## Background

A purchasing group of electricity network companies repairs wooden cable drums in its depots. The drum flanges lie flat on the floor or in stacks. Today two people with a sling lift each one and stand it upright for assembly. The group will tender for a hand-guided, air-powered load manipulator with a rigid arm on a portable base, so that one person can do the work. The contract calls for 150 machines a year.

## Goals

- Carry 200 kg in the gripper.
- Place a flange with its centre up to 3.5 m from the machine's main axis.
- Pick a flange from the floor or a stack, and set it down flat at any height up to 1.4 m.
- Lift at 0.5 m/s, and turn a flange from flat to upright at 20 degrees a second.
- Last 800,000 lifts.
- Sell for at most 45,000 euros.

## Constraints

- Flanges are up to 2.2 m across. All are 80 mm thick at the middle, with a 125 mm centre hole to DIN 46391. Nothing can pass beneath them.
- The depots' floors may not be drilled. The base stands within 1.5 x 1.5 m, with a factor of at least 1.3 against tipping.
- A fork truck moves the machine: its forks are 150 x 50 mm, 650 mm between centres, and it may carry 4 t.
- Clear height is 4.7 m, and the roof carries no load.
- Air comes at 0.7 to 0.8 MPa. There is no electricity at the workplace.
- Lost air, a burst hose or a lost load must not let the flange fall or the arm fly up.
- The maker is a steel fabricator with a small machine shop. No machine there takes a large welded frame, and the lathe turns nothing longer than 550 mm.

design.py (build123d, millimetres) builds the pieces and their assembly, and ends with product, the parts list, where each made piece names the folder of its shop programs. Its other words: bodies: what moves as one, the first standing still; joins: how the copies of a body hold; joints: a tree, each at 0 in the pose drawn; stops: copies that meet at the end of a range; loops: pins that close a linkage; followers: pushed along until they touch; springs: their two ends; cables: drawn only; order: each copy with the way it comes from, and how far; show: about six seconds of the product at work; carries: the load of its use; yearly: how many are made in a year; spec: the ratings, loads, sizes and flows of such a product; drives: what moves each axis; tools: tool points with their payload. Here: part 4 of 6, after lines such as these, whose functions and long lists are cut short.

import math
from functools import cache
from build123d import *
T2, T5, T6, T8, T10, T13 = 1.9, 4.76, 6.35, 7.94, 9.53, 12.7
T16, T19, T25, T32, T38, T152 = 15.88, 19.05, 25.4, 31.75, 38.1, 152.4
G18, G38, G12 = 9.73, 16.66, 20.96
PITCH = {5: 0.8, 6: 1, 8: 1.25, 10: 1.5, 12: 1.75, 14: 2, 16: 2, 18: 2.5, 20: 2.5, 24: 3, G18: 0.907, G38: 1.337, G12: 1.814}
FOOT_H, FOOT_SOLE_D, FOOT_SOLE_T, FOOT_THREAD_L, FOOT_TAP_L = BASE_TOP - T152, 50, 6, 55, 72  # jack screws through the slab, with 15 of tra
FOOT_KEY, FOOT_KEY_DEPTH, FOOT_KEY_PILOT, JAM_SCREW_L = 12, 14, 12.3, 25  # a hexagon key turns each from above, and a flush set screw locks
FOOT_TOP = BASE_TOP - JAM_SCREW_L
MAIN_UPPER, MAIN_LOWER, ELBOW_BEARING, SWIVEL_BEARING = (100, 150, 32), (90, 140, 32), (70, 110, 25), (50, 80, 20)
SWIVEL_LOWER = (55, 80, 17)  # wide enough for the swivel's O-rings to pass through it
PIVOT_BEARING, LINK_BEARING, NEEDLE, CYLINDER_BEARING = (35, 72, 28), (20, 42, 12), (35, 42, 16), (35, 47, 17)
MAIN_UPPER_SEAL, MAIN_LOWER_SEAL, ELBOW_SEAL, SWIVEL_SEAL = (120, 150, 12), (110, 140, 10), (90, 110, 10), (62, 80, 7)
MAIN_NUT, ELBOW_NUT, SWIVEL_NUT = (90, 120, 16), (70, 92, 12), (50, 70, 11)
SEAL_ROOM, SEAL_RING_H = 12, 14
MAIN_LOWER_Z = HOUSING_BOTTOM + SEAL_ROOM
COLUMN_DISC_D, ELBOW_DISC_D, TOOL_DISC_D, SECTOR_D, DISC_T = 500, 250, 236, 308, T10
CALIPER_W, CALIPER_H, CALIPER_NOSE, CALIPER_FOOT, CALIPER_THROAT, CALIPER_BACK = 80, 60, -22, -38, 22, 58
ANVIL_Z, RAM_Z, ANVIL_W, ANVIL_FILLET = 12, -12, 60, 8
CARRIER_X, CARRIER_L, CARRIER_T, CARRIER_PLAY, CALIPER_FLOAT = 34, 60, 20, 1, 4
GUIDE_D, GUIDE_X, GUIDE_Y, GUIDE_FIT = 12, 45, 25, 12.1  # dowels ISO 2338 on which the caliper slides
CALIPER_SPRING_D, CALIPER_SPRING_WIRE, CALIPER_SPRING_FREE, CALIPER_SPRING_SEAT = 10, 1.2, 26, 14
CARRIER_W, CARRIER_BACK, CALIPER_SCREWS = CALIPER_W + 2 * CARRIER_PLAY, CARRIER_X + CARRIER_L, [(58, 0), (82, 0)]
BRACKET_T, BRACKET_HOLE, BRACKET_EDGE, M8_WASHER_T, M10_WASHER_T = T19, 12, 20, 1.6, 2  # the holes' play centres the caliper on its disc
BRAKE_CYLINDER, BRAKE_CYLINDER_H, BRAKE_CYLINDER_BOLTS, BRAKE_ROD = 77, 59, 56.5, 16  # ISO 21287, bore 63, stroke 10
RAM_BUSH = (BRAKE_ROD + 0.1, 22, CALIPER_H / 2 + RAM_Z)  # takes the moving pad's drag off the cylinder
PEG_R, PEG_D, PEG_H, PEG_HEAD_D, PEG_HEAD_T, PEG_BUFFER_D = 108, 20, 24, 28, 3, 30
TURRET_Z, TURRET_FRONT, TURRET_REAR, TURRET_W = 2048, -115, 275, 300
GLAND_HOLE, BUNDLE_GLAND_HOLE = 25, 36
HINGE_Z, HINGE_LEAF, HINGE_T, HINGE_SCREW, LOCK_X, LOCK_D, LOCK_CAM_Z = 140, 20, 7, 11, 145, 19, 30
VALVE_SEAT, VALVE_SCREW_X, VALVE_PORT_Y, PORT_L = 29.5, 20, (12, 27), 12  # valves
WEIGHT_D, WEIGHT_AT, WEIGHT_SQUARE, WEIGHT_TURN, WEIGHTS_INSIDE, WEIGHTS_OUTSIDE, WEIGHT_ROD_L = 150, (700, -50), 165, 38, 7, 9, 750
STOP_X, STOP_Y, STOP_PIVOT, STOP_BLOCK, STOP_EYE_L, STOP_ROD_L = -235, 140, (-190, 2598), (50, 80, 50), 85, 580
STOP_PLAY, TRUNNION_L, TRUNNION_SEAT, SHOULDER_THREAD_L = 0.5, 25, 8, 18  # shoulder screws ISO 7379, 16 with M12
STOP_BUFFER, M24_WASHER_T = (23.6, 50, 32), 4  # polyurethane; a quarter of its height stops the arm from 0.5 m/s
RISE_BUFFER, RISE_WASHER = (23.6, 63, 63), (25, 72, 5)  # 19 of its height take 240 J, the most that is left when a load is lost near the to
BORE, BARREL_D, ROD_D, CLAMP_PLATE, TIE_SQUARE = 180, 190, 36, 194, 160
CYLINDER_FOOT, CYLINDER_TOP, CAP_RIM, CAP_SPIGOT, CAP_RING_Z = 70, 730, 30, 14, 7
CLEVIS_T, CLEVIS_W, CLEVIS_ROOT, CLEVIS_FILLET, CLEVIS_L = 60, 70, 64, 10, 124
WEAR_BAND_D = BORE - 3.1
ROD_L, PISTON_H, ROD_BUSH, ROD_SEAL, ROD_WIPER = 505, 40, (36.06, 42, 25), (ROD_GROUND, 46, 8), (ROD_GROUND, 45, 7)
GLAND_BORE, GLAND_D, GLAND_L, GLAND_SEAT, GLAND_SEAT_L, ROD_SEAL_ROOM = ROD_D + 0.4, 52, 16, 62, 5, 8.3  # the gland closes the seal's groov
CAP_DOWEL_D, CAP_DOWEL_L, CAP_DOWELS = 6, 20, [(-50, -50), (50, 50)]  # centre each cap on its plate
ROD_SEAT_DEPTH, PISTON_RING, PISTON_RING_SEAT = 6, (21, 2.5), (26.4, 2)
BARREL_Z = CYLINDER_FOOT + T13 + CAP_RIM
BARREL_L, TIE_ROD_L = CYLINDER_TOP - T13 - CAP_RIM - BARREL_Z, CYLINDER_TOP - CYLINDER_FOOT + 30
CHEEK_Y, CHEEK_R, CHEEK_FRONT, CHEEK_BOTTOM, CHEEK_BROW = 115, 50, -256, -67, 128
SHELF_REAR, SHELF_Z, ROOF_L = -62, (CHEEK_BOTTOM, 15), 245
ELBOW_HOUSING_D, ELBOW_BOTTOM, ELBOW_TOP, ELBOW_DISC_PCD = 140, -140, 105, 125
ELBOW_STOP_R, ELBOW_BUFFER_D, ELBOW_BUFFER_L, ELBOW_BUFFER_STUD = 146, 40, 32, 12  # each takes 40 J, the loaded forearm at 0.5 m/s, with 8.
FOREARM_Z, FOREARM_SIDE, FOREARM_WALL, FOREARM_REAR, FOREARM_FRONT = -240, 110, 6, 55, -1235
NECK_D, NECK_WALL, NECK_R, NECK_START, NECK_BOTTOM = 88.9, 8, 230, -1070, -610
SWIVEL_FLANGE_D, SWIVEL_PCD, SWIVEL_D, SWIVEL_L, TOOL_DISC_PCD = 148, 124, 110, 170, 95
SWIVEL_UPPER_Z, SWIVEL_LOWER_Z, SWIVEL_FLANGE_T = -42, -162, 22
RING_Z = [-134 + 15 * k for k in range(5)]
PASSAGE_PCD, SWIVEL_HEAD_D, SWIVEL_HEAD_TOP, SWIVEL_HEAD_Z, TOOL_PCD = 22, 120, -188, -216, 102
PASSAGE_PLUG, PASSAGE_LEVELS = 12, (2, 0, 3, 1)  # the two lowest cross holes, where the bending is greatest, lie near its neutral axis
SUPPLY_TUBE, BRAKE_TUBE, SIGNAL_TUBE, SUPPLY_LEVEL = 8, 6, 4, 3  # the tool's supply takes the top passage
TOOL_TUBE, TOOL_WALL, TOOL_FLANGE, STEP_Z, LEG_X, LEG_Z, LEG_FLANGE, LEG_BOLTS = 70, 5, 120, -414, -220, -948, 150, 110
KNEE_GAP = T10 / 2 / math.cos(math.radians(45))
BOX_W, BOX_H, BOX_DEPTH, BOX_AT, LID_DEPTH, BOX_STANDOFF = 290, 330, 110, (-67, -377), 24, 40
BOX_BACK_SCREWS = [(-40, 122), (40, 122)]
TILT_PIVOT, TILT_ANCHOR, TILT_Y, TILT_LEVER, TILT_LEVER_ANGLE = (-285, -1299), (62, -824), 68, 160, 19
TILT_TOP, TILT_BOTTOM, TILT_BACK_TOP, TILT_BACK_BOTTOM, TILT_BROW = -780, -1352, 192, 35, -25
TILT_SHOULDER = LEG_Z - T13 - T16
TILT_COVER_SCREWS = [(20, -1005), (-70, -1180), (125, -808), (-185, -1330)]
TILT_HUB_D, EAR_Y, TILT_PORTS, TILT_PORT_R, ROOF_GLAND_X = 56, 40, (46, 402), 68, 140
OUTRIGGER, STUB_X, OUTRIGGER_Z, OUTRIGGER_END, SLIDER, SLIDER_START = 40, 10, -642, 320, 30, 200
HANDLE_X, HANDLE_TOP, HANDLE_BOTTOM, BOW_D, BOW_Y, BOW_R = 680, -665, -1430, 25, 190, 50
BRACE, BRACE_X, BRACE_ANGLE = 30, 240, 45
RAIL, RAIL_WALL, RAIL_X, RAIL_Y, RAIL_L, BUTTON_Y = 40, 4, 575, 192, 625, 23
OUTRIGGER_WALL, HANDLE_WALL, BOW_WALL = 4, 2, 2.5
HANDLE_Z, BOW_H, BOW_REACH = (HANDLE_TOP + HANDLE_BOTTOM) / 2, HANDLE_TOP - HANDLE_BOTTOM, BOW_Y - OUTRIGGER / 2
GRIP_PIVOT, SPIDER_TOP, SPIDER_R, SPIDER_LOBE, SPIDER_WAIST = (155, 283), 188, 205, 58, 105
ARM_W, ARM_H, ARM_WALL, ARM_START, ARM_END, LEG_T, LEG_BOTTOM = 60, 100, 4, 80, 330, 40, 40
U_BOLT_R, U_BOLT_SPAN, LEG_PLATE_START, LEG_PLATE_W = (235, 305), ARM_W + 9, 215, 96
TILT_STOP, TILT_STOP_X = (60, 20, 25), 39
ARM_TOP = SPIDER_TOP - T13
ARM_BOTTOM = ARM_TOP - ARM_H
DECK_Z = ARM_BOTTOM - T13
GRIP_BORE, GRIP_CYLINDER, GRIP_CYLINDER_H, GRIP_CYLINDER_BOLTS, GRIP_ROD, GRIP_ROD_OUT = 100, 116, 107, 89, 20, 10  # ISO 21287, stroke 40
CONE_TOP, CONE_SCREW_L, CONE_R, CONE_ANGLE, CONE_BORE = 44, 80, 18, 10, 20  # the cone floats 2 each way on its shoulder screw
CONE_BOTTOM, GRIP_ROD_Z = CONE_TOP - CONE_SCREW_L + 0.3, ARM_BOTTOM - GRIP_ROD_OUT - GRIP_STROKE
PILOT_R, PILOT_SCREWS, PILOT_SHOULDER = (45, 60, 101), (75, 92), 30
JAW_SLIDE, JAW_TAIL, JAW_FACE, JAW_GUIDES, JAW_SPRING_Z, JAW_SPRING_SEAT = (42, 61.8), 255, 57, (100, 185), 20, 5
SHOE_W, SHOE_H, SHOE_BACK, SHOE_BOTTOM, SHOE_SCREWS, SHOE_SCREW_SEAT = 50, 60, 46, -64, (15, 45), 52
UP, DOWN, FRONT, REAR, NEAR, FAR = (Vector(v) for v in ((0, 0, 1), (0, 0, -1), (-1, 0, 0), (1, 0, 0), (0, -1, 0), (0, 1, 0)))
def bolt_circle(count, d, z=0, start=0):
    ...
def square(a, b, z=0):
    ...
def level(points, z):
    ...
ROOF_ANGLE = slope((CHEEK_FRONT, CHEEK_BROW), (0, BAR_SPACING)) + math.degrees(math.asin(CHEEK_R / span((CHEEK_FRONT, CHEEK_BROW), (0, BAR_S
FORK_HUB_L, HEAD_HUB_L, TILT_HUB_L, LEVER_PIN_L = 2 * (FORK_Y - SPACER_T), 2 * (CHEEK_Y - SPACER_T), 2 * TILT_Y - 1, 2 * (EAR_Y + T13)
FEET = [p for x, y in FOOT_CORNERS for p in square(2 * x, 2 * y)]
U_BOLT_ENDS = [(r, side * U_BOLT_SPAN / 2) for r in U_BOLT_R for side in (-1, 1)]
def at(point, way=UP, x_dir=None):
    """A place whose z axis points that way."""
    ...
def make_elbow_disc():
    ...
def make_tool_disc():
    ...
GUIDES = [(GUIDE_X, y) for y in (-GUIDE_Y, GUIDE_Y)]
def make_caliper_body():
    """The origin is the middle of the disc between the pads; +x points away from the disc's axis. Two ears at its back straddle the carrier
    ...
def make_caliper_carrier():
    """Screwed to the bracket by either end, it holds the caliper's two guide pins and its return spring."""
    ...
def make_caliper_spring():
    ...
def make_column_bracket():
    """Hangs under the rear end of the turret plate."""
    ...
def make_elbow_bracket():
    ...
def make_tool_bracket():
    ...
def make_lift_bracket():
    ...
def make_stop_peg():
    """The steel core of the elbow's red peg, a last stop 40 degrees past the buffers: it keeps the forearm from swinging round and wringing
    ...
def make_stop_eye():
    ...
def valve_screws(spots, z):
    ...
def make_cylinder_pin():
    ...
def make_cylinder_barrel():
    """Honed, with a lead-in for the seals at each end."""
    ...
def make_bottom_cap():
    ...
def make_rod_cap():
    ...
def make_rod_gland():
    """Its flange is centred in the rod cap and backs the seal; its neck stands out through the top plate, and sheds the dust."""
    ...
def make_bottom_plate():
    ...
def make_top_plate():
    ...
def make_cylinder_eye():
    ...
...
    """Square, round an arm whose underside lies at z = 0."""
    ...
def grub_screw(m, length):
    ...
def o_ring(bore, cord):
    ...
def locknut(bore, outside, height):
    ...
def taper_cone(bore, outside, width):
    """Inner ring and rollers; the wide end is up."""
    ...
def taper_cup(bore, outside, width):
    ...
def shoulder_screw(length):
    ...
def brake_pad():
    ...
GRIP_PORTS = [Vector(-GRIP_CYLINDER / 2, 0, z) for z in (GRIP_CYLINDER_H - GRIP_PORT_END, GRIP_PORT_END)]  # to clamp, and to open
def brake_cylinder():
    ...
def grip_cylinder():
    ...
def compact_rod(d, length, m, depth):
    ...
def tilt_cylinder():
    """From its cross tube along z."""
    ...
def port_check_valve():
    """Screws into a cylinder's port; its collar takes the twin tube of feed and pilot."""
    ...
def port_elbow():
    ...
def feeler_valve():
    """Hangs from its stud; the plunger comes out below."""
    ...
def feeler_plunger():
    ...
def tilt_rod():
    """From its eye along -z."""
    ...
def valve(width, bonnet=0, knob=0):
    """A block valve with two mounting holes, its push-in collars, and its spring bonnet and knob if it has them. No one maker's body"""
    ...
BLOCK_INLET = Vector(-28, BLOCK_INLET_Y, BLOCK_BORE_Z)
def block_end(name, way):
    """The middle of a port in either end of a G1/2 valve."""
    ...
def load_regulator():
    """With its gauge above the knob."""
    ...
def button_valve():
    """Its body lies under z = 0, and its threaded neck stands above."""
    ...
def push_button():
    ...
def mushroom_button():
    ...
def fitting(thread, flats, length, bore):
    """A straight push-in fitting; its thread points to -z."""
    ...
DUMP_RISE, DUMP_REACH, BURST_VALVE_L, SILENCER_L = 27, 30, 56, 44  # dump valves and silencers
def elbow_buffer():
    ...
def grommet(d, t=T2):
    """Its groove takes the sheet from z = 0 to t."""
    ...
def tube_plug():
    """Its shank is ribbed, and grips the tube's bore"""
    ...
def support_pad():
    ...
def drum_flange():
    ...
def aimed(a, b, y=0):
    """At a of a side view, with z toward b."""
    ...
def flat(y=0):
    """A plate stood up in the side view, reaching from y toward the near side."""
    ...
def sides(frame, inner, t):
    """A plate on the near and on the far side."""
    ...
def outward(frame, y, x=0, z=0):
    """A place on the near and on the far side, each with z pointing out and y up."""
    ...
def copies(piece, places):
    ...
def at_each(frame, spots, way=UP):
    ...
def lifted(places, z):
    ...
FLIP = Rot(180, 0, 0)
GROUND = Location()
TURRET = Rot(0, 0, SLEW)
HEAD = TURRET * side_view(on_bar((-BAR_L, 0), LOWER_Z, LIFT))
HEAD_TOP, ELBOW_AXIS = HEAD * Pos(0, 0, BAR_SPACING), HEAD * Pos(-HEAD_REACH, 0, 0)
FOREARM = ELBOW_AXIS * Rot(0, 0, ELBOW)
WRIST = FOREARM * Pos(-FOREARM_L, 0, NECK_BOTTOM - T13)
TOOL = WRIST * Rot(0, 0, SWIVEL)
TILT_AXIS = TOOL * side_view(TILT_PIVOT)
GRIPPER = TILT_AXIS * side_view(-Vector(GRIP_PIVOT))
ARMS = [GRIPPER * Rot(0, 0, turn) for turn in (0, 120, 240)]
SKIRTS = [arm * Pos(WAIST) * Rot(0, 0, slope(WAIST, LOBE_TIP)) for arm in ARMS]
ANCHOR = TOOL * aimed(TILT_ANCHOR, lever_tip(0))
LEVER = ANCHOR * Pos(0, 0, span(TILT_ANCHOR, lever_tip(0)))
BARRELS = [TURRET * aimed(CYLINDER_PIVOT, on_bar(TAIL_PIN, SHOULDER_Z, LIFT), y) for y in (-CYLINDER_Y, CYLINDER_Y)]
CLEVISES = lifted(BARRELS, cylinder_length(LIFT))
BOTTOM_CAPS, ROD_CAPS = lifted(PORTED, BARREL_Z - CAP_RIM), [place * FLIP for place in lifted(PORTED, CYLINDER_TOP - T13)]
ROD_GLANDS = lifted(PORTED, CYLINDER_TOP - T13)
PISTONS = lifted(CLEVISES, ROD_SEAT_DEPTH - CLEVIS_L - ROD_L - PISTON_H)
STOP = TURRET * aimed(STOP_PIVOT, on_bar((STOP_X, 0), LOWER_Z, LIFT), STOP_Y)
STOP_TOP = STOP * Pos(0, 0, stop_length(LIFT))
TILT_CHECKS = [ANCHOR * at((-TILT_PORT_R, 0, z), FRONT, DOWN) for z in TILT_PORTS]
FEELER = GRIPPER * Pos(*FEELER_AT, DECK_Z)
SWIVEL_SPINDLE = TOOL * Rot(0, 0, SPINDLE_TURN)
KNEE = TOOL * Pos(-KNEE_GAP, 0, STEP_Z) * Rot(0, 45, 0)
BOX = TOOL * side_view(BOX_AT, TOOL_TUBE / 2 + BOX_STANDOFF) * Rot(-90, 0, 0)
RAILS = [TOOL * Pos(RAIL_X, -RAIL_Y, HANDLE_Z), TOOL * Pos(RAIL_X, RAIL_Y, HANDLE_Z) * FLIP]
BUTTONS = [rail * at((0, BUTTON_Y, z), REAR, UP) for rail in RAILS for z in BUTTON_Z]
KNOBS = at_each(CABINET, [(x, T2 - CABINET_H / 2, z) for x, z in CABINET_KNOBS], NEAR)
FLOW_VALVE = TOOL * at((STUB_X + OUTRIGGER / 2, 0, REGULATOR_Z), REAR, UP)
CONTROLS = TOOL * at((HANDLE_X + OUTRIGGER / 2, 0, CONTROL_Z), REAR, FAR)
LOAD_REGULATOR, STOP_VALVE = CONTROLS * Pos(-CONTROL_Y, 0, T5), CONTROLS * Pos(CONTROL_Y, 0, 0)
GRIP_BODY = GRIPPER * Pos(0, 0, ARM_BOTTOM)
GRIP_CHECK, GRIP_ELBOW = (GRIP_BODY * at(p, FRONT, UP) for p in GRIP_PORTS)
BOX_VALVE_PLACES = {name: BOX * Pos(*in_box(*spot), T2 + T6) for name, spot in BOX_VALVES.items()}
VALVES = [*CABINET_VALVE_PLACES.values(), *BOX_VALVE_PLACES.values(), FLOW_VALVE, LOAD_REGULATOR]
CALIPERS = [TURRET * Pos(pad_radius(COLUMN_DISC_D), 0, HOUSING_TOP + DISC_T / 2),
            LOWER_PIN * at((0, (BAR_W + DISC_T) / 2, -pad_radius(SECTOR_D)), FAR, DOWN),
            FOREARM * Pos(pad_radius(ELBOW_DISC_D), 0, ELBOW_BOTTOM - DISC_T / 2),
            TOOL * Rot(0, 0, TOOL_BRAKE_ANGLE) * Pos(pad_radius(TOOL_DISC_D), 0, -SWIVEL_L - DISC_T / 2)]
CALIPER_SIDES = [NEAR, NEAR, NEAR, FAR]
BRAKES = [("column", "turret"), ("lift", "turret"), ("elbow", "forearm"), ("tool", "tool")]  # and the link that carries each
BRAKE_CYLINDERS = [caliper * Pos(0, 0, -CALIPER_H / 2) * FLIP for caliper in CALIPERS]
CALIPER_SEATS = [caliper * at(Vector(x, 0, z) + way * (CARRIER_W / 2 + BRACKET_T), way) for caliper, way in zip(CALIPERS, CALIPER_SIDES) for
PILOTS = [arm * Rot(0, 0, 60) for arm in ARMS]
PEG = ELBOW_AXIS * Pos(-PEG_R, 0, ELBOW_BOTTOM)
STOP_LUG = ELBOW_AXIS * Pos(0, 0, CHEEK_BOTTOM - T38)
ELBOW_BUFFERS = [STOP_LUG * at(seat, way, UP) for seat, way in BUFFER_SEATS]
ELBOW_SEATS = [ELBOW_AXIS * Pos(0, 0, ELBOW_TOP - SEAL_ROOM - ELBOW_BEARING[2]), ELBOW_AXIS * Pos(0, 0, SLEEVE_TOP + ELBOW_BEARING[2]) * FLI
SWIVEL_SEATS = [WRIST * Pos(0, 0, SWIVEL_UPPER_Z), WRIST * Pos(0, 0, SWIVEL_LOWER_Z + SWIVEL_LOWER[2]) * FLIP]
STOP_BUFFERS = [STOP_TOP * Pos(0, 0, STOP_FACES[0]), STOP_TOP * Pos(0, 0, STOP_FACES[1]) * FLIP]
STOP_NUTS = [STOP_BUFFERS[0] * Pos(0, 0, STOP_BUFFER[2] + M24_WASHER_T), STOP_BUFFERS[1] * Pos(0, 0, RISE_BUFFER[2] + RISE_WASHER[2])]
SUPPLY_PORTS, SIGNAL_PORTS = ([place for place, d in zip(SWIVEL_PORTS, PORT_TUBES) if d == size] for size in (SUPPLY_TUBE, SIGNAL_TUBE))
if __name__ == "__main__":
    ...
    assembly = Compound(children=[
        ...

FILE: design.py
        *copies(shoulder_screw(TRUNNION_L), outward(STOP, STOP_BLOCK[1] / 2 - TRUNNION_SEAT + TRUNNION_L)),  # Stop trunnion screw, thread lock
        STOP_TOP * flat(T38 / 2) * make_stop_eye(),  # Stop eye-1
        STOP_TOP * Pos(0, 0, 36 - STOP_EYE_L) * threaded_rod(24, STOP_ROD_L),  # Stop rod-1
        STOP_BUFFERS[0] * ring(*STOP_BUFFER, 2),  # Stop buffer-1
        STOP_BUFFERS[1] * ring(*RISE_BUFFER, 2),  # Rise buffer-1
        STOP_BUFFERS[0] * Pos(0, 0, STOP_BUFFER[2]) * ring(*WASHER[24]),  # Stop washer-1
        STOP_BUFFERS[1] * Pos(0, 0, RISE_BUFFER[2]) * ring(*RISE_WASHER),  # Rise washer-1
        *copies(nut(24), [STOP_TOP * Pos(0, 0, -STOP_EYE_L - NUT_H[24]), *lifted(STOP_NUTS[:1], NUT_H[24]), *STOP_NUTS, *lifted(STOP_NUTS[1:], NUT_H[24])]),  # Stop nut
        # ---- Balance cylinders
        *copies(make_cylinder_eye(), [place * flat(T19 / 2) for place in BARRELS]),  # Cylinder eye
        *copies(make_bottom_plate(), lifted(BOTTOM_CAPS, -T13)),  # Bottom plate
        *copies(make_bottom_cap(), BOTTOM_CAPS),  # Bottom cap
        *copies(make_cylinder_barrel(), lifted(BARRELS, BARREL_Z)),  # Cylinder barrel
        *copies(make_rod_cap(), ROD_CAPS),  # Rod cap
        *copies(make_top_plate(), lifted(ROD_CAPS, -T13)),  # Top plate
        *copies(dowel(CAP_DOWEL_D, CAP_DOWEL_L), [place for cap in BOTTOM_CAPS + ROD_CAPS for place in at_each(cap, level(CAP_DOWELS, -CAP_DOWEL_L / 2))]),  # Cap dowel
        *copies(o_ring(BORE - 5, 3), lifted(BOTTOM_CAPS + ROD_CAPS, CAP_RIM + CAP_RING_Z)),  # Cap O-ring
        *copies(ring(*ROD_SEAL), lifted(ROD_CAPS, GLAND_SEAT_L)),  # Rod seal
        *copies(make_rod_gland(), ROD_GLANDS),  # Rod gland
        *copies(ring(*ROD_WIPER), lifted(ROD_GLANDS, GLAND_L - ROD_WIPER[2])),  # Rod wiper
        *copies(ring(*ROD_BUSH, 0.5), lifted(ROD_CAPS, CAP_RIM + CAP_SPIGOT - ROD_BUSH[2])),  # Rod bush
        *copies(threaded_rod(12, TIE_ROD_L), [place for barrel in BARRELS for place in at_each(barrel, square(TIE_SQUARE, TIE_SQUARE, CYLINDER_TOP + 15))]),  # Tie rod
        *copies(nut(12), [place for barrel in BARRELS for z, way in ((CYLINDER_FOOT, DOWN), (CYLINDER_TOP, UP)) for place in at_each(barrel, square(TIE_SQUARE, TIE_SQUARE, z), way)]),  # Tie nut
        *copies(make_piston(), PISTONS),  # Piston
        *copies(ring(WEAR_BAND_D, BORE - 0.1, 10), lifted(PISTONS, 5)),  # Wear band
        *copies(ring(BORE - 14, BORE, 10), lifted(PISTONS, 22)),  # Piston seal
        *copies(hex_bolt(20, 65), [place * FLIP for place in PISTONS]),  # Piston bolt, thread lock
        *copies(o_ring(*PISTON_RING), lifted(PISTONS, PISTON_H - ROD_SEAT_DEPTH - PISTON_RING_SEAT[1] / 2)),  # Piston O-ring
        *copies(make_piston_rod(), lifted(CLEVISES, -CLEVIS_L - ROD_L / 2)),  # Piston rod
        *copies(threaded_rod(20, 55), lifted(CLEVISES, 24 - CLEVIS_L)),  # Clevis stud, thread lock
        *copies(make_clevis(), CLEVISES),  # Clevis
        *copies(make_cylinder_pin(), [place * flat() for place in BARRELS + CLEVISES]),  # Cylinder pin
        *copies(ring(*CYLINDER_BEARING, 0.3), [place * flat(CYLINDER_BEARING[2] / 2) for place in BARRELS + CLEVISES]),  # Cylinder bearing
        # ---- Head and elbow
        *copies(make_cheek(), sides(HEAD, CHEEK_Y, T16)),  # Cheek
        *copies(make_head_shelf(), [ELBOW_AXIS * Pos(0, 0, z) for z in SHELF_Z]),  # Head shelf
        HEAD * Pos(CHEEK_FRONT, 0, CHEEK_BROW) * Rot(0, -ROOF_ANGLE, 0) * Pos(ROOF_L / 2, 0, -T6) * make_head_roof(),  # Head roof-1
        ELBOW_AXIS * make_elbow_housing(),  # Elbow housing-1
        STOP_LUG * make_elbow_stop_lug(),  # Elbow stop lug-1
        *copies(elbow_buffer(), ELBOW_BUFFERS),  # Elbow buffer
        *copies(taper_cup(*ELBOW_BEARING), ELBOW_SEATS),  # Elbow cup
        *copies(taper_cone(*ELBOW_BEARING), ELBOW_SEATS),  # Elbow cone
        *copies(ring(*ELBOW_SEAL), [ELBOW_AXIS * Pos(0, 0, z) for z in (ELBOW_TOP - ELBOW_SEAL[2], ELBOW_BOTTOM)]),  # Elbow seal
        ELBOW_AXIS * Pos(0, 0, ELBOW_BOTTOM - DISC_T) * make_elbow_disc(),  # Elbow disc-1
        *copies(socket_screw(6, 20), [*at_each(ELBOW_AXIS, bolt_circle(6, ELBOW_DISC_PCD, ELBOW_BOTTOM - DISC_T), DOWN), *at_each(WRIST, bolt_circle(6, TOOL_DISC_PCD, -SWIVEL_L - DISC_T), DOWN)]),  # Disc screw
        PEG * make_stop_peg(),  # Stop peg-1
        PEG * ring(PEG_D - 0.4, PEG_BUFFER_D, PEG_H, 1),  # Peg buffer-1
        PEG * Pos(0, 0, -DISC_T) * FLIP * button_screw(10, 30),  # Peg screw-1
        FOREARM * make_elbow_spindle(),  # Elbow spindle-1
        FOREARM * Pos(0, 0, ELBOW_TOP - SEAL_ROOM) * make_elbow_seal_ring(),  # Elbow seal ring-1
        FOREARM * Pos(0, 0, ELBOW_TOP - SEAL_ROOM + SEAL_RING_H) * locknut(*ELBOW_NUT),  # Elbow locknut-1
        # ---- Forearm
        FOREARM * Pos(0, 0, FOREARM_Z) * make_forearm_box(),  # Forearm box-1
        FOREARM * make_forearm_sleeve(),  # Forearm sleeve-1
        FOREARM * at((-ELBOW_STOP_R - T32 / 2, 0, FOREARM_Z + FOREARM_SIDE / 2), REAR, FAR) * make_elbow_striker(),  # Elbow striker-1
        FOREARM * at((FOREARM_REAR, 0, FOREARM_Z), REAR) * make_forearm_end(),  # Forearm end-1
        FOREARM * at((FOREARM_FRONT, 0, FOREARM_Z), FRONT) * make_forearm_mouth(),  # Forearm mouth-1
        FOREARM * at((NECK_START, 0, FOREARM_Z), REAR) * make_neck_collar(),  # Neck collar-1
        WRIST * Pos(0, 0, T13) * make_gooseneck(),  # Gooseneck-1
        WRIST * make_neck_flange(),  # Neck flange-1
        # ---- Tool swivel
        WRIST * make_swivel_housing(),  # Swivel housing-1
        *copies(socket_screw(10, 30), [*at_each(WRIST, bolt_circle(6, SWIVEL_PCD, T13)), *at_each(TOOL, bolt_circle(4, TOOL_PCD, SWIVEL_HEAD_Z - T13), DOWN)]),  # Swivel screw
        SWIVEL_SEATS[0] * taper_cup(*SWIVEL_BEARING),  # Swivel cup-1
        SWIVEL_SEATS[0] * taper_cone(*SWIVEL_BEARING),  # Swivel cone-1
        SWIVEL_SEATS[1] * taper_cup(*SWIVEL_LOWER),  # Swivel lower cup-1
        SWIVEL_SEATS[1] * taper_cone(*SWIVEL_LOWER),  # Swivel lower cone-1
        WRIST * at(NUT_ACCESS, FAR) * grub_screw(6, 8),  # Access plug, thread lock-1
        WRIST * Pos(0, 0, -SWIVEL_L) * ring(*SWIVEL_SEAL),  # Swivel seal-1
        WRIST * Pos(0, 0, -SWIVEL_L - DISC_T) * make_tool_disc(),  # Tool disc-1
        SWIVEL_SPINDLE * make_swivel_spindle(),  # Swivel spindle-1
        *copies(o_ring(45, 3), [TOOL * Pos(0, 0, z) for z in RING_Z]),  # Swivel O-ring
        *copies(threaded_rod(PASSAGE_PLUG, 10), at_each(SWIVEL_SPINDLE, bolt_circle(4, PASSAGE_PCD, SWIVEL_HEAD_Z + 0.5), DOWN)),  # Passage plug
        TOOL * Pos(0, 0, SWIVEL_UPPER_Z + SWIVEL_BEARING[2]) * locknut(*SWIVEL_NUT),  # Swivel locknut-1
        *copies(fitting(G18, 12, 17, 3), SIGNAL_PORTS),  # Push-in fitting
        *copies(fitting(G18, 13, 17, 6), SUPPLY_PORTS),  # Supply fitting
        # ---- Brakes: column, lift, elbow, tool
        CALIPERS[0] * flat(-CARRIER_W / 2) * make_column_bracket(),  # Column bracket-1
        CALIPERS[1] * flat(-CARRIER_W / 2) * make_lift_bracket(),  # Lift bracket-1
        CALIPERS[2] * flat(-CARRIER_W / 2) * make_elbow_bracket(),  # Elbow bracket-1
        CALIPERS[3] * flat(CARRIER_W / 2 + BRACKET_T) * make_tool_bracket(),  # Tool bracket-1
        *copies(make_caliper_body(), CALIPERS),  # Caliper body
        *copies(make_caliper_carrier(), CALIPERS),  # Caliper carrier
        *copies(dowel(GUIDE_D, CALIPER_H), [place for caliper in CALIPERS for place in at_each(caliper, level(GUIDES, -CALIPER_H / 2))]),  # Guide pin

        *copies(make_caliper_spring(), [caliper * Pos(GUIDE_X, 0, CARRIER_T / 2 - CALIPER_SPRING_SEAT) for caliper in CALIPERS]),  # Caliper spring
        *copies(ring(*RAM_BUSH, 0.5), lifted(CALIPERS, -CALIPER_H / 2)),  # Ram bush
        *copies(brake_cylinder(), BRAKE_CYLINDERS),  # Brake cylinder
        *copies(compact_rod(BRAKE_ROD, 30 + CALIPER_H / 2 + RAM_Z, 10, 14), [place * Pos(0, 0, RAM_Z) * FLIP for place in CALIPERS]),  # Brake ram
        *copies(brake_pad(), [place for caliper in CALIPERS for place in (caliper * Pos(0, 0, RAM_Z), caliper * Pos(0, 0, ANVIL_Z) * FLIP)]),  # Brake pad
        *copies(socket_screw(6, 65), [place for body in BRAKE_CYLINDERS for place in at_each(body, square(BRAKE_CYLINDER_BOLTS, BRAKE_CYLINDER_BOLTS, BRAKE_CYLINDER_H - 4.5))]),  # Brake cylinder screw
        *copies(ring(*WASHER[10]), CALIPER_SEATS),  # Caliper washer
        *copies(socket_screw(10, 35), lifted(CALIPER_SEATS, M10_WASHER_T)),  # Caliper screw
        # ---- Tool post and valve box
        TOOL * Pos(0, 0, SWIVEL_HEAD_Z - T13) * make_tool_flange(),  # Tool flange-1
        TOOL * Pos(0, 0, STEP_Z + KNEE_GAP) * make_tool_neck(),  # Tool neck-1
        KNEE * make_knee_plate(),  # Knee plate-1
        TOOL * Pos(-KNEE_GAP, 0, STEP_Z) * Rot(0, -90, 0) * make_tool_step(),  # Tool step-1
        TOOL * Pos(LEG_X, 0, LEG_Z) * make_tool_leg(),  # Tool leg-1
        TOOL * Pos(LEG_X, 0, LEG_Z - T13) * make_leg_flange(),  # Leg flange-1
        *copies(hex_bolt(12, 25), at_each(TOOL * Pos(LEG_X, 0, 0), square(LEG_BOLTS, LEG_BOLTS, LEG_Z))),  # Leg bolt
        *copies(make_box_standoff(), at_each(BOX, level(BOX_SCREW_SPOTS, -BOX_STANDOFF))),  # Box standoff
        BOX * make_valve_box(),  # Valve box-1
        BOX * Pos(0, 0, T2) * make_box_valve_plate(),  # Box valve plate-1
        *copies(socket_screw(8, 20), at_each(BOX, level(BOX_SCREW_SPOTS, T2 + T6))),  # Box screw
        *copies(button_screw(6, 8), at_each(BOX, level(BOX_BACK_SCREWS, 0), DOWN)),  # Box back screw
        BOX_VALVE_PLACES["grip"] * valve(70),  # Grip valve-1
        BOX_VALVE_PLACES["tilt"] * valve(70),  # Tilt valve-1
        BOX_VALVE_PLACES["anti-release"] * valve(44, 20),  # Anti-release valve-1
        BOX_VALVE_PLACES["threshold"] * valve(36, 16, 12),  # Threshold sensor-1
        BOX_VALVE_PLACES["unload"] * valve(36),  # Unload valve-1
        BOX_VALVE_PLACES["selector"] * valve(36),  # Brake selector-1
        BOX_VALVE_PLACES["brake"] * valve(36),  # Tool brake valve-1
        FLOW_VALVE * valve(36, 30, 30),  # Flow regulator-1
        LOAD_REGULATOR * load_regulator(),  # Load regulator-1
        *copies(socket_screw(5, 35), [place for seat in VALVES for place in at_each(seat, valve_screws([(0, 0)], VALVE_SEAT))]),  # Valve screw
        BOX * Pos(0, 0, LID_Z) * FLIP * make_valve_box_lid(),  # Valve box lid-1
        *copies(tapping_screw(), [BOX * at(way * LID_W / 2 + UP * LID_SCREW_Z, way) for way in (FRONT, REAR)]),  # Lid screw
        # ---- Tilt housing
        TOOL * Pos(LEG_X, 0, TILT_SHOULDER) * make_housing_flange(),  # Housing flange-1
        *copies(make_tilt_side(), sides(TOOL, TILT_Y, T8)),  # Tilt side
        TOOL * Pos(TILT_BROW, 0, TILT_TOP - T10) * make_tilt_roof(),  # Tilt roof-1
        TOOL * Pos(ROOF_GLAND_X, 0, TILT_TOP - T10) * grommet(GLAND_HOLE, T10),  # Roof grommet-1
        TOOL * aimed((TILT_BACK_BOTTOM, TILT_BOTTOM), (TILT_BACK_TOP, TILT_TOP)) * Rot(0, -90, 0) * make_tilt_back(),  # Tilt back-1
        TOOL * Pos(TILT_PIVOT[0] + 2, 0, TILT_SHOULDER) * Rot(0, 90, 0) * make_tilt_front(),  # Tilt front-1
        *copies(make_tilt_cover(), sides(TOOL, TILT_Y + T8, T2)),  # Tilt cover
        *copies(button_screw(6, 8), [outward(TOOL, TILT_Y + T8 + T2, x, z)[side] for side in (0, 1) for x, z in TILT_COVER_SCREWS]),  # Tilt cover screw
        TILT_AXIS * flat() * make_tilt_pin(),  # Tilt pin-1
        ANCHOR * flat() * make_anchor_pin(),  # Anchor pin-1
        LEVER * flat() * make_lever_pin(),  # Lever pin-1
        ANCHOR * tilt_cylinder(),  # Tilt cylinder-1
        LEVER * tilt_rod(),  # Tilt rod-1
        *copies(port_check_valve(), TILT_CHECKS),  # Tilt check valve
        # ---- Handle
        TOOL * Pos(STUB_X, 0, TILT_TOP) * make_handle_stub(),  # Handle stub-1
        TOOL * Pos(STUB_X, 0, OUTRIGGER_Z) * Rot(0, 90, 0) * make_outrigger(),  # Outrigger-1
        TOOL * Pos(SLIDER_START, 0, OUTRIGGER_Z + (OUTRIGGER - SLIDER) / 2 - OUTRIGGER_WALL) * Rot(0, 90, 0) * make_outrigger_slider(),  # Outrigger slider-1
        TOOL * Pos(HANDLE_X, 0, SPINE_BOTTOM) * make_handle_spine(),  # Handle spine-1
        *copies(tube_plug(), [TOOL * at((HANDLE_X, 0, z), way) for z, way in ((SPINE_TOP, UP), (SPINE_BOTTOM, DOWN))]),  # Spine plug
        TOOL * Pos(BRACE_X, 0, OUTRIGGER_Z - OUTRIGGER / 2) * Rot(0, 90 + BRACE_ANGLE, 0) * make_handle_brace(),  # Handle brace-1
        *copies(make_handle_bow(), [TOOL * at(Vector(HANDLE_X, 0, HANDLE_Z) + way * OUTRIGGER / 2, way.cross(UP), way) for way in (NEAR, FAR)]),  # Handle bow
        *copies(make_button_rail(), RAILS),  # Button rail
        *copies(make_rail_strut(), [place for end in (Rot(0, 0, 0), FLIP) for place in sides(TOOL * Pos(RAIL_X, 0, HANDLE_Z) * end * Pos(0, 0, RAIL_L / 2), RAIL_Y, T5)]),  # Rail strut
        CONTROLS * make_control_plate(),  # Control plate-1
        *copies(button_valve(), BUTTONS + KNOBS[:1]),  # Button valve
        *copies(button_valve(), [STOP_VALVE, KNOBS[1]]),  # Stop valve
        STOP_VALVE * Pos(0, 0, T5) * mushroom_button(),  # Stop button-1
        *copies(push_button(), lifted(BUTTONS[::2], RAIL_WALL) + lifted(KNOBS[:1], T2)),  # Black button
        *copies(push_button(), lifted(BUTTONS[1::2], RAIL_WALL)),  # Red button
        KNOBS[1] * Pos(0, 0, T2) * push_button(),  # Park knob-1
        # ---- Gripper
        GRIPPER * Pos(0, 0, DECK_Z) * make_spider_deck(),  # Spider deck-1
        GRIPPER * Pos(0, 0, ARM_TOP) * make_spider_top(),  # Spider top-1
        *copies(make_gripper_arm(), [arm * Pos(ARM_START, 0, ARM_TOP - ARM_H / 2) * Rot(0, 90, 0) for arm in ARMS]),  # Gripper arm
        *copies(make_leg_plate(), lifted(ARMS, ARM_TOP)),  # Leg plate
        *copies(u_bolt(), [arm * Pos(r, 0, ARM_BOTTOM) for arm in ARMS for r in U_BOLT_R]),  # U-bolt
        *copies(nut(8), [place for arm in ARMS for place in at_each(arm, level(U_BOLT_ENDS, ARM_TOP + T8))]),  # U-bolt nut
        *copies(make_tilt_stop(), at_each(GRIPPER, [(TILT_STOP_X, side * (TILT_Y + T8 / 2), SPIDER_TOP) for side in (-1, 1)])),  # Tilt stop
        *copies(make_gripper_leg(), [arm * Pos(ARM_END + LEG_T / 2, 0, LEG_BOTTOM) for arm in ARMS]),  # Gripper leg
        *copies(support_pad(), [arm * Pos(ARM_END + LEG_T / 2, 0, 0) for arm in ARMS]),  # Support pad
        *copies(nut(16, THIN_NUT_H[16]), [arm * Pos(ARM_END + LEG_T / 2, 0, LEG_BOTTOM) * FLIP for arm in ARMS]),  # Pad locknut
        *copies(make_jaw_guide(), [arm * at((r, 0, 0), REAR, FAR) for arm in ARMS for r in JAW_GUIDES]),  # Jaw guide
        *copies(make_gripper_ear(), sides(GRIPPER, EAR_Y, T13)),  # Gripper ear
        TILT_AXIS * flat() * make_tilt_hub(),  # Tilt hub-1
        *copies(ring(*NEEDLE), outward(TILT_AXIS, TILT_HUB_L / 2 - NEEDLE[2])),  # Needle bearing
        *copies(make_spider_skirt(), SKIRTS),  # Spider skirt
        *copies(button_screw(5, 10), [GRIPPER * at(spot + out * T2 + UP * z, out) for spot, out in skirt_screws(0) for z in SKIRT_HOLES_Z]),  # Skirt screw, thread lock
        GRIP_BODY * grip_cylinder(),  # Grip cylinder-1
        GRIP_CHECK * port_check_valve(),  # Piloted check valve-1
        GRIP_ELBOW * port_elbow(),  # Grip elbow-1
        GRIPPER * Pos(0, 0, GRIP_ROD_Z) * compact_rod(GRIP_ROD, 78 + GRIP_ROD_OUT, 12, 20),  # Grip rod-1
        *copies(socket_screw(8, 110), at_each(GRIPPER, square(GRIP_CYLINDER_BOLTS, GRIP_CYLINDER_BOLTS, ARM_BOTTOM + GRIP_CYLINDER_H - 6.5))),  # Grip cylinder screw
        GRIPPER * make_mandrel_cone(),  # Mandrel cone-1
        GRIPPER * Pos(0, 0, CONE_TOP) * make_thrust_washer(),  # Thrust washer-1
        GRIPPER * Pos(0, 0, CONE_TOP - CONE_SCREW_L) * FLIP * shoulder_screw(CONE_SCREW_L),  # Cone screw, thread lock-1
        *copies(make_pilot_finger(), [place * flat(T19 / 2) for place in PILOTS]),  # Pilot finger
        *copies(socket_screw(8, 45), [place * at((r, 0, PILOT_SHOULDER), DOWN) for place in PILOTS for r in PILOT_SCREWS]),  # Pilot screw
        *copies(make_jaw(), [arm * flat(T19 / 2) for arm in ARMS]),  # Jaw
        *copies(make_jaw_shoe(), lifted(ARMS, SHOE_BOTTOM)),  # Jaw shoe
        *copies(socket_screw(6, 16), [arm * at((SHOE_SCREW_SEAT, 0, SHOE_BOTTOM + z), REAR) for arm in ARMS for z in SHOE_SCREWS]),  # Shoe screw, thread lock
        *copies(make_jaw_spring(), [arm * at((JAW_FACE - JAW_SPRING_SEAT, 0, JAW_SPRING_Z), REAR) for arm in ARMS]),  # Jaw spring
        FEELER * feeler_valve(),  # Feeler valve-1
        FEELER * Pos(0, 0, -DECK_Z) * feeler_plunger(),  # Feeler plunger-1
        GRIPPER * drum_flange(),  # Drum flange-1
    ])


# ======== Pieces

BLUE, YELLOW, ORANGE, ZINC, BRIGHT, BLACK = "#1f3f94 paint", "#d9cf1e paint", "#e0461e paint", "zinc steel", "steel", "black plastic"
S235, S355, DC01, ALU = "mild steel S235", "structural steel S355", "steel DC01", "aluminium 6061-T6"
pieces = {}


def made(material, finish, *names, **more):
    pieces.update({name: {"folder": name.lower().replace(" ", "_"), "material": material, "finish": finish, **more} for name in names})


def bought(what, *names, **more):
    pieces.update({name: {"bought": what, **more} for name in names})


def thread(male, d, z0, z1, pitch=None):
    return [{"male": male, "d": d, "pitch": pitch or PITCH[d], "from": [0, 0, z0], "to": [0, 0, z1]}]


def port_threads(mouths, d, depth, way):
    return [{"male": False, "d": d, "pitch": PITCH[d], "from": [*Vector(mouth)], "to": [*(Vector(mouth) + way * depth)]} for mouth in mouths]


made(S235, BLUE, "Pocket pad", "Fork pocket", "Pocket end")
made(S235, BLUE, "Ballast slab", threads=[{"male": False, "d": 24, "pitch": 3, "from": [p.X, p.Y, T152], "to": [p.X, p.Y, T152 - FOOT_TAP_L]} for p in FEET])
made(S235, ZINC, "Levelling foot", threads=thread(True, 24, FOOT_TOP - FOOT_THREAD_L, FOOT_TOP))
made(S355, BLUE, "Foot plate", "Column tube", "Gusset", "Column flange")
made(S355, YELLOW, "Main housing", "Main cover", "Turret plate", "Reservoir post", "Bridge", "Upright", "Levelling bar", "Levelling block", "Cover post", "Cylinder lug",
     "Stop cheek", "Stop block", "Stop eye", "Stop stub", "Cabinet hanger", "Service hanger", "Inlet arm", "Inlet boss", "Column bracket", "Lift bracket", "Elbow bracket",
     "Upper bar", "Lower bar", "Fork hub", "Head hub", "Link pin", "Tail plate", "Tail web", "Tail lug", "Tail strap", "Root plate", "Brake sector", "Link",
     "Cylinder eye", "Bottom plate", "Top plate", "Cylinder barrel", "Clevis", "Cheek", "Head shelf", "Head roof", "Elbow housing", "Elbow stop lug", "Elbow striker",
     "Forearm box", "Forearm sleeve", "Forearm end", "Forearm mouth", "Neck collar", "Gooseneck", "Neck flange")
made(S355, ZINC, "Column disc", "Elbow disc", "Tool disc", "Pilot finger")
made(S235, ZINC, "Counterweight", "Pin washer", "Small washer", "Pivot spacer", "Thrust washer", "Cabinet valve plate", "Box valve plate")
made(S355, ZINC, "Stop peg", "Caliper carrier")
made(DC01, ZINC, "Weight shim")
made("alloy steel 42CrMo4", BRIGHT, "Main seal ring", "Elbow seal ring")
made("alloy steel 42CrMo4", BRIGHT, "Main spindle", threads=thread(True, MAIN_NUT[0], MAIN_LOWER_Z - SEAL_RING_H - TURRET_Z, MAIN_LOWER_Z - SEAL_RING_H - TURRET_Z - MAIN_NUT[2] - 4, 2))
made("alloy steel 42CrMo4", BRIGHT, "Elbow spindle", threads=thread(True, ELBOW_NUT[0], ELBOW_TOP - SEAL_ROOM + SEAL_RING_H, ELBOW_TOP - SEAL_ROOM + SEAL_RING_H + ELBOW_NUT[2] + 3, 2))
made("alloy steel 42CrMo4", "blackened steel", "Swivel spindle", threads=thread(True, SWIVEL_NUT[0], SWIVEL_UPPER_Z + SWIVEL_BEARING[2], SWIVEL_UPPER_Z + SWIVEL_BEARING[2] + SWIVEL_NUT[2] + 4, 1.5))
made("hardened shaft steel", BRIGHT, "Fork pin", "Head pin", "Cylinder pin", "Tilt pin", "Anchor pin", "Lever pin")
made("hardened shaft steel", "chrome", "Piston rod")
made("ABS", "#d9cf1e plastic", "Fork cover")
made(DC01, YELLOW, "Cabinet", "Cabinet door")
made(ALU, YELLOW, "Bottom cap", "Rod cap")
made(ALU, "aluminium", "Piston", "Rod gland", "Caliper body", "Swivel housing")
made(S355, ORANGE, "Tool flange", "Tool neck", "Knee plate", "Tool step", "Tool leg", "Leg flange", "Box standoff", "Tool bracket", "Housing flange", "Tilt side", "Tilt roof", "Tilt back", "Tilt front",
     "Spider deck", "Spider top", "Gripper arm", "Leg plate", "Gripper leg", "Tilt stop", "Jaw guide", "Gripper ear", "Tilt hub")
made(S235, ORANGE, "Handle stub", "Outrigger", "Handle brace", "Handle bow", "Button rail", "Rail strut")
made("stainless steel 304", "stainless steel", "Outrigger slider", "Handle spine", "Control plate")
made(DC01, ORANGE, "Valve box", "Valve box lid", "Tilt cover", "Spider skirt")
made("alloy steel 42CrMo4", "blackened steel", "Mandrel cone", "Jaw", "Jaw shoe")
made("spring steel", BRIGHT, "Jaw spring", "Caliper spring")

for what, *names in [
    ("ISO4017 M10x16", "Vent screw"), ("ISO4017 M10x25", "Small pin bolt, thread lock"), ("ISO4017 M12x25", "Leg bolt"), ("ISO4017 M12x40", "Levelling screw"), ("ISO4017 M12x160", "Tail bolt"), ("ISO4017 M16x30", "Pin bolt, thread lock"),
    ("ISO4017 M16x80", "Pad bolt"), ("ISO4017 M20x60", "Foot bolt"), ("ISO4017 M20x65", "Piston bolt, thread lock"),
    ("ISO4762 M5x35", "Valve screw"), ("ISO4762 M6x16", "Shoe screw, thread lock"), ("ISO4762 M6x20", "Disc screw"), ("ISO4762 M6x65", "Brake cylinder screw"), ("ISO4762 M8x16", "Service screw"),
    ("ISO4762 M8x20", "Box screw", "Cabinet screw"), ("ISO4762 M8x40", "Main cover screw"), ("ISO4762 M8x45", "Pilot screw"), ("ISO4762 M8x110", "Grip cylinder screw"),
    ("ISO4762 M10x30", "Swivel screw"), ("ISO4762 M10x35", "Caliper screw"), ("ISO7380 M10x30", "Peg screw"), ("ISO4026 M6x8", "Access plug, thread lock"), ("ISO4762 M16x45", "Spindle screw"),
    ("ISO7380 M5x10", "Skirt screw, thread lock", "Lock cam screw"), ("ISO7380 M6x8", "Tilt cover screw", "Box back screw"), ("ISO7380 M6x10", "Clip screw"), ("ISO7380 M6x12", "Fork cover screw"),
    ("TAPPING 4.2x9.5", "Hinge screw", "Lid screw"), ("ISO7089 M8", "Cabinet washer"), ("ISO7089 M10", "Caliper washer"), ("ISO7089 M16", "Pad washer"), ("ISO7089 M20", "Foot washer"),
    ("ISO7089 M24", "Stop washer"), ("ISO4032 M8", "U-bolt nut"), ("ISO4032 M12", "Tie nut", "Tail nut"), ("ISO4032 M20", "Counterweight nut"), ("ISO4032 M24", "Stop nut"),
    ("ISO4035 M12", "Levelling locknut", "Vent nut"), ("ISO4035 M16", "Pad locknut"), (f"ISO2338 {CAP_DOWEL_D}x{CAP_DOWEL_L}", "Cap dowel"), (f"ISO2338 {GUIDE_D}x{CALIPER_H}", "Guide pin"),
    (f"ROD M12x{TIE_ROD_L}", "Tie rod"), ("ROD M20x55", "Clevis stud, thread lock"), (f"ROD M20x{WEIGHT_ROD_L}", "Counterweight rod"), (f"ROD M24x{STOP_ROD_L}", "Stop rod"),
    (f"ORING {BORE - 5}x3", "Cap O-ring"), ("ORING 45x3", "Swivel O-ring"), ("ORING {}x{}".format(*PISTON_RING), "Piston O-ring"), ("BEARING 6004", "Link outer ring", "Link inner ring"),
]:
    bought(what, *names)
bought(f"ISO4026 M24x{JAM_SCREW_L}", "Foot jam screw", finish=BLUE)

STEEL, PLATED, RUBBER = {"material": "steel", "finish": BRIGHT}, {"material": "steel", "finish": ZINC}, {"material": "rubber NBR", "finish": "black rubber"}
LIGHT, BRASS = {"material": "aluminium", "finish": "aluminium"}, {"material": "brass", "finish": "nickel"}
bought("hexagon bolt ISO 4017 M18x80 10.9", "Flange bolt", **PLATED, threads=thread(True, 18, 0, -80))
bought("hexagon nut ISO 4032 M18", "Flange nut", **PLATED, threads=thread(False, 18, 0, NUT_H[18]))
for name, length in (("Stop trunnion screw, thread lock", TRUNNION_L), ("Cone screw, thread lock", CONE_SCREW_L)):
    bought(f"shoulder screw ISO 7379 16x{length} M12", name, **STEEL, threads=thread(True, 12, -length, -length - SHOULDER_THREAD_L))
bought("screw plug M12x10 with sealant", "Passage plug", **STEEL, threads=thread(True, PASSAGE_PLUG, 0, -10))
bought("square U-bolt M8 for 60 x 100 tube", "U-bolt", **PLATED,
       threads=[{"male": True, "d": 8, "pitch": PITCH[8], "from": [0, y, U_BOLT_TOP], "to": [0, y, U_BOLT_TOP - 30]} for _, y in U_BOLT_ENDS[:2]])
bought("large washer ISO 7093 M24", "Rise washer", **PLATED)
for name, size, pitch, kind in (("Main", MAIN_NUT, 2, 18), ("Elbow", ELBOW_NUT, 2, 14), ("Swivel", SWIVEL_NUT, 1.5, 10)):
    bought(f"bearing locknut KMK{kind} M{size[0]}x{pitch} with locking insert", f"{name} locknut", **STEEL, threads=thread(False, size[0], 0, size[2], pitch))
for name, number, size in (("Main upper", 32020, MAIN_UPPER), ("Main lower", 32018, MAIN_LOWER), ("Elbow", 32014, ELBOW_BEARING), ("Swivel", 32010, SWIVEL_BEARING),
                           ("Swivel lower", 32911, SWIVEL_LOWER)):
    bought("taper roller bearing {} {}x{}x{}".format(number, *size), f"{name} cup", f"{name} cone", **STEEL)
for name, size in (("Main upper", MAIN_UPPER_SEAL), ("Main lower", MAIN_LOWER_SEAL), ("Elbow", ELBOW_SEAL), ("Swivel", SWIVEL_SEAL)):
    bought("radial lip seal {}x{}x{} NBR".format(*size), f"{name} seal", **RUBBER)
bought("sealed spherical roller bearing BS2-2207 35x72x28", "Pivot outer ring", "Pivot inner ring", **STEEL)
bought("drawn cup needle bearing HK3516 35x42x16", "Needle bearing", **STEEL)
bought("sealed needle roller bearing RNA4906-2RS 35x47x17", "Cylinder bearing", **STEEL)
bought("bronze bush 36x42x25", "Rod bush", material="bronze", finish="bronze")
bought("bronze bush 16x22x18", "Ram bush", material="bronze", finish="bronze")
bought("polyurethane spring 50x24x32, 90 Shore A", "Stop buffer", material="TPU", finish="#7a2a1e plastic")
bought("polyurethane spring 63x24x63, 90 Shore A", "Rise buffer", material="TPU", finish="dark grey plastic")
bought("polyurethane spring 30x20x24, 80 Shore A", "Peg buffer", material="TPU", finish="#c0201e plastic")
bought("polyurethane buffer 40x32 with M8 stud, 80 Shore A", "Elbow buffer", material="TPU", finish="#d9cf1e plastic", threads=thread(True, 8, 0, -ELBOW_BUFFER_STUD))
bought("pneumatic rod lip seal 36x46x8 NBR", "Rod seal", **RUBBER)
bought("steel-cased rod wiper 36x45x7 NBR", "Rod wiper", **RUBBER)
bought("low-friction piston lip seal 180x166x10 NBR", "Piston seal", **RUBBER)
bought("split guide band 10x1.5 PTFE for 180 bore", "Wear band", material="PTFE", finish="#b89858 plastic", flexible=True)
bought("brake pad 32x6 on a steel back with M10 stud", "Brake pad", material="steel", finish="dark grey plastic", threads=thread(True, 10, 0, -10))
BRAKE_UNIT, GRIP_UNIT, TILT_UNIT = ("single-acting compact pneumatic cylinder 63 bore x 10 stroke, with extended rod", "compact pneumatic cylinder 100 bore x 40 stroke",
                                    "round pneumatic cylinder 125 bore x 250 stroke with cross tubes")
bought(BRAKE_UNIT, "Brake cylinder", **LIGHT, grams=760)
bought(BRAKE_UNIT, "Brake ram", **STEEL, grams=65, threads=thread(False, 10, 0, 14))
bought(GRIP_UNIT, "Grip cylinder", **LIGHT, grams=2600, threads=port_threads(GRIP_PORTS, G18, 10, REAR))
bought(GRIP_UNIT, "Grip rod", **STEEL, grams=195, threads=thread(False, 12, 0, 20))
bought(TILT_UNIT, "Tilt cylinder", **LIGHT, grams=7000, threads=port_threads([(-TILT_PORT_R, 0, z) for z in TILT_PORTS], G18, 10, REAR))
bought(TILT_UNIT, "Tilt rod", material="steel", finish="chrome", grams=3200)
bought("rotary air union G3/8 1 MPa", "Inlet swivel stem", **BRASS, threads=thread(True, G38, 0, -12))
bought("rotary air union G3/8 1 MPa", "Inlet swivel head", material="aluminium", finish=BLACK)
bought("swivel elbow fitting G3/8", "Elbow fitting", **BRASS, threads=thread(True, G38, 0, -11))
bought("quick-exhaust air valve G1/2 with low-pressure diaphragm pilot, opens at 1 kPa; with silencer and hand override", "Dump valve", **LIGHT, grams=280,
       threads=thread(True, G12, 0, -13) + port_threads([(DUMP_REACH, 0, DUMP_RISE)], G38, 15, FRONT))
bought("sintered silencer G1/2 with 9.5 mm nozzle and pressure tap", "Silencer", **BRASS, threads=thread(True, G12, 0, -0.7 * G12))
bought("screw plug G1/2 with sealing ring", "Inspection plug", **BRASS, threads=thread(True, G12, 0, -12))
bought("swivel Y fitting G1/2 for two 14 mm hoses", "Block outlet", **BRASS, grams=110, threads=thread(True, G12, 0, -12))
bought("plug-in connecting sleeve 18x22 with two O-rings", "Valve sleeve", **BRASS)
bought("sintered vent plug M12", "Cabinet vent", **BRASS, threads=thread(True, 12, 0, -11))
bought("screw-in piloted check valve G1/8", "Tilt check valve", "Piloted check valve", **BRASS, threads=thread(True, G18, 0, -7))
bought("push-in swivel elbow G1/8 for 6 mm tube", "Grip elbow", **BRASS, threads=thread(True, G18, 0, -7))
FEELER_UNIT = "3/2 plunger air valve with M12 stud, normally closed, spring return"
bought(FEELER_UNIT, "Feeler valve", **BRASS, threads=thread(True, 12, 0, 11))
bought(FEELER_UNIT, "Feeler plunger", **STEEL)
for what, name in (("non-return valve G3/8", "Non-return valve"), ("straight hose fitting G3/8", "Reservoir outlet"), ("drain tap G3/8", "Drain tap"),
                   ("safety valve G3/8, 1 MPa", "Safety valve"), ("straight hose fitting G3/8", "Block inlet"), ("hose-burst valve G3/8, shuts at 1000 l/min", "Hose-burst valve")):
    bought(what, name, **BRASS, threads=thread(True, G38, 0, -0.7 * G38))
for d, name in ((SIGNAL_TUBE, "Push-in fitting"), (SUPPLY_TUBE, "Supply fitting")):
    bought(f"push-in fitting G1/8 for {d} mm tube", name, **BRASS, threads=thread(True, G18, 0, -0.7 * G18))
bought("quick air coupling 1/2 inch on M12 stud", "Air coupling", **BRASS, threads=thread(True, 12, 0, -18))
bought("air pressure booster 2:1 with regulator and gauges, 1 MPa", "Booster", **LIGHT, grams=8600)
bought("air filter G1/2, 40 micron", "Air filter", material="aluminium", finish="#d9cf1e plastic", grams=350)
bought("lockable 3/2 shut-off and exhaust air valve G1/2", "Shut-off valve", **LIGHT, grams=320,
       threads=port_threads([BLOCK_INLET], G38, 14, REAR) + port_threads([block_end("shut-off", NEAR)], 8, 14, FAR))
bought("lockable knob on an extension stem M8", "Shut-off knob", material="aluminium", finish="#c0201e paint", threads=thread(True, 8, 0, -10))
bought("2/2 piloted poppet air valve G1/2, normally closed, tight both ways", "Holding valve", **LIGHT, grams=380, threads=port_threads([block_end("holding", FAR)], G12, 15, NEAR))
for what, name, grams in (("precision air regulator G1/4, 0 to 0.6 MPa", "Precision regulator", 350), ("precision air regulator G1/4 with gauge, 0 to 0.6 MPa", "Load regulator", 420),
                          ("piloted air relay G1/2", "Piloted relay", 650), ("shuttle valve G1/8", "Shuttle valve", 90),
                          ("pressure limiting valve G1/8, sealed at 0.45 MPa", "Pressure limiter", 200), ("air regulator G1/2, 0.7 to 0.8 MPa", "Line regulator", 450),
                          ("3/2 differential pilot air valve G1/2, with 3 mm exhaust nozzle", "Lowering valve", 480), ("one-way flow control valve G1/8 with timing volume", "Ramp valve", 120),
                          ("3/2 pressure-sensing air valve G1/8, drops out at 0.55 MPa", "Supply guard valve", 160), ("pneumatic pressure window sensor, 0.18 to 0.21 MPa", "Landing sensor", 190),
                          ("3/2 piloted air valve G1/4, normally open", "Brake valve", 240), ("pneumatic cycle counter", "Cycle counter", 90),
                          ("5/2 piloted air valve G1/4", "Grip valve", 260), ("5/3 piloted air valve G1/4", "Tilt valve", 280),
                          ("3/2 piloted air valve G1/8, normally closed, with 1 s delay", "Anti-release valve", 180),
                          ("pneumatic pressure threshold sensor", "Threshold sensor", 110), ("3/2 double-pilot air valve G1/8", "Unload valve", 110),
                          ("3/2 double-pilot air valve G1/8", "Brake selector", 110), ("3/2 piloted air valve G1/8, normally open", "Tool brake valve", 110),
                          ("twin flow regulator G1/4", "Flow regulator", 200)):
    bought(what, name, **LIGHT, grams=grams)
bought("3/2 panel air valve, normally closed, M16x1 neck", "Button valve", material="PA6", finish=BLACK, grams=60, threads=thread(True, 16, 0, 14, 1))
bought("3/2 panel air valve, normally open, M16x1 neck", "Stop valve", material="PA6", finish=BLACK, grams=60, threads=thread(True, 16, 0, 14, 1))
bought("latching mushroom head 40, M16x1, red", "Stop button", material="PA6", finish="#c0201e plastic", threads=thread(False, 16, 0, 15, 1))
bought("push button head M16x1, black", "Black button", material="PA6", finish=BLACK, threads=thread(False, 16, 0, 15, 1))

bought("push button head M16x1, red", "Red button", material="PA6", finish="#c0201e plastic", threads=thread(False, 16, 0, 15, 1))
bought("latching push-pull head M16x1, red", "Park knob", material="PA6", finish="#c0201e plastic", threads=thread(False, 16, 0, 15, 1))
bought("ribbed tube plug 40x40x2", "Spine plug", material="LDPE", finish=BLACK)
bought("rubber grommet for 25 mm hole", "Hose grommet", **RUBBER)
bought("rubber grommet for 25 mm hole in 10 mm plate", "Roof grommet", **RUBBER)
bought("rubber grommet for 36 mm hole", "Bundle grommet", **RUBBER)
bought("P-clip 27 mm", "Hose clip", **PLATED)
bought("surface hinge 40x36, 180 degrees", "Hinge frame leaf", "Hinge door leaf", material="zinc", finish=BLACK)
bought("wing cam lock 19x30", "Lock housing", material="zinc", finish="chrome", threads=thread(True, LOCK_D, 0, LOCK_CAM_Z - 0.1, 1))
bought("wing cam lock 19x30", "Lock barrel", material="zinc", finish=BLACK, threads=thread(False, 5, LOCK_CAM_Z - 10, LOCK_CAM_Z))
bought("lock nut M19x1", "Lock nut", **PLATED, threads=thread(False, LOCK_D, 0, 4, 1))
bought("lock cam 31 mm", "Lock cam", **PLATED)
bought("levelling pad 65 with M16 stud", "Support pad", material="PA6", finish="#2f7d4f plastic", grams=180, threads=thread(True, 16, 18, 76))
bought("short link chain 5 mm with split ring", "Safety chain", **PLATED)
bought("wooden cable drum flange 2200", "Drum flange", material="spruce", finish="spruce", grams=95000, prop=True)


# ======== Order of assembly; each step also says which link its copies belong to, and how they are joined

bodies, joins = {"ground": []}, []


def n(name, *numbers):
    return [f"{name}-{k}" for k in numbers or (1,)]


def run(name, first, last):
    return n(name, *range(first, last + 1))


def spot(frame, point=(0, 0, 0)):
    return [round(v, 3) for v in (frame * Pos(Vector(point))).position]


def heading(frame, way):
    return [round(v, 6) for v in (frame * Pos(Vector(way))).position - frame.position]


def put(body, names, frame=GROUND, way=None, travel=100, **joined):
    """body: one link, or one for each copy; way: a direction, or a list of moves; joined: weld="Post-1", press=[...]."""
    for k, name in enumerate(names if body else []):
        bodies.setdefault(body if isinstance(body, str) else body[k], []).append(name)
    for how, others in joined.items():
        joins.extend([name, other, how] for name in names[:1 if how == "press" and not isinstance(body, str) else None] for other in ([others] if isinstance(others, str) else others))
    if isinstance(way, list):
        return {"put": names, "path": [heading(frame, move) for move in way]}
    return {"put": names, "from": heading(frame, way), "travel": travel} if way else {"put": names}


def group(name, steps):
    return {"group": name, "steps": steps}


def bring(name, frame=GROUND, way=None, travel=100):
    return put(None, ["@" + name], frame, way, travel)


def both(body, name, near, frame, travel=60, **joined):
    """A copy from the near side, and the next one from the far side."""
    return [put(body, n(name, near + k), frame, way, travel, **joined) for k, way in enumerate((NEAR, FAR))]


def pin_ends(body, near, frame, small=False, away=None):
    """away: the way out, where an end lies between other pieces."""
    names = ("Small washer", "Small pin bolt, thread lock") if small else ("Pin washer", "Pin bolt, thread lock")
    return [put(body, n(name, near + k), frame, [way * 32, away] if away else way, 32) for name in names for k, way in enumerate((NEAR, FAR))]


def round_about(body, name, first, frame, spots, lift):
    """Screws or nuts of a bolt circle, each brought in from its own side."""
    return [put(body, n(name, k), frame, [lift, Vector(p.X, p.Y).normalized() * 300]) for k, p in enumerate(spots, first)]


def pivot_bearings(bar, link, near, hub):
    return [step for k, way in enumerate((NEAR, FAR), near) for step in (
        put([bar, link], n("Pivot outer ring", k) + n("Pivot inner ring", k), TURRET, way, 40, press=hub), put(link, n("Pivot spacer", k), TURRET, way, 10))]


def valve_steps(body, names, first, way=UP):
    return [put(body, some, VALVES[k], way, 40) for k, name in enumerate(names, first) for some in ([name], n("Valve screw", 2 * k + 1, 2 * k + 2))]


def caliper_steps(k, way):
    (name, link), frame, m = BRAKES[k], CALIPERS[k], k + 1
    body, ram = f"{name} caliper", f"{name} pad"
    return [
        group(f"carrier {m}", [put(link, n("Caliper carrier", m)), put(link, n("Caliper spring", m), frame, UP, 20)]),
        group(f"caliper {m}", [
            put(body, n("Caliper body", m)),
            put(body, n("Ram bush", m), frame, DOWN, 25, press=f"Caliper body-{m}"),
            put([body, ram], n("Brake cylinder", m) + n("Brake ram", m), frame, DOWN, 30),
            put(body, run("Brake cylinder screw", 4 * k + 1, 4 * k + 4), frame, DOWN, 70),
            put(ram, n("Brake pad", 2 * k + 1), frame, [UP * 10.5, FRONT * 70]),
            put(body, n("Brake pad", 2 * m), frame, [DOWN * 10.5, FRONT * 70]),
            bring(f"carrier {m}", frame, REAR, 30),
            put(link, n("Guide pin", 2 * k + 1, 2 * m), frame, UP, 65, press=f"Caliper carrier-{m}")]),
        bring(f"caliper {m}", frame, way), *[put(link, n(part, 2 * k + 1, 2 * m), frame, CALIPER_SIDES[k], 40) for part in ("Caliper washer", "Caliper screw")]]
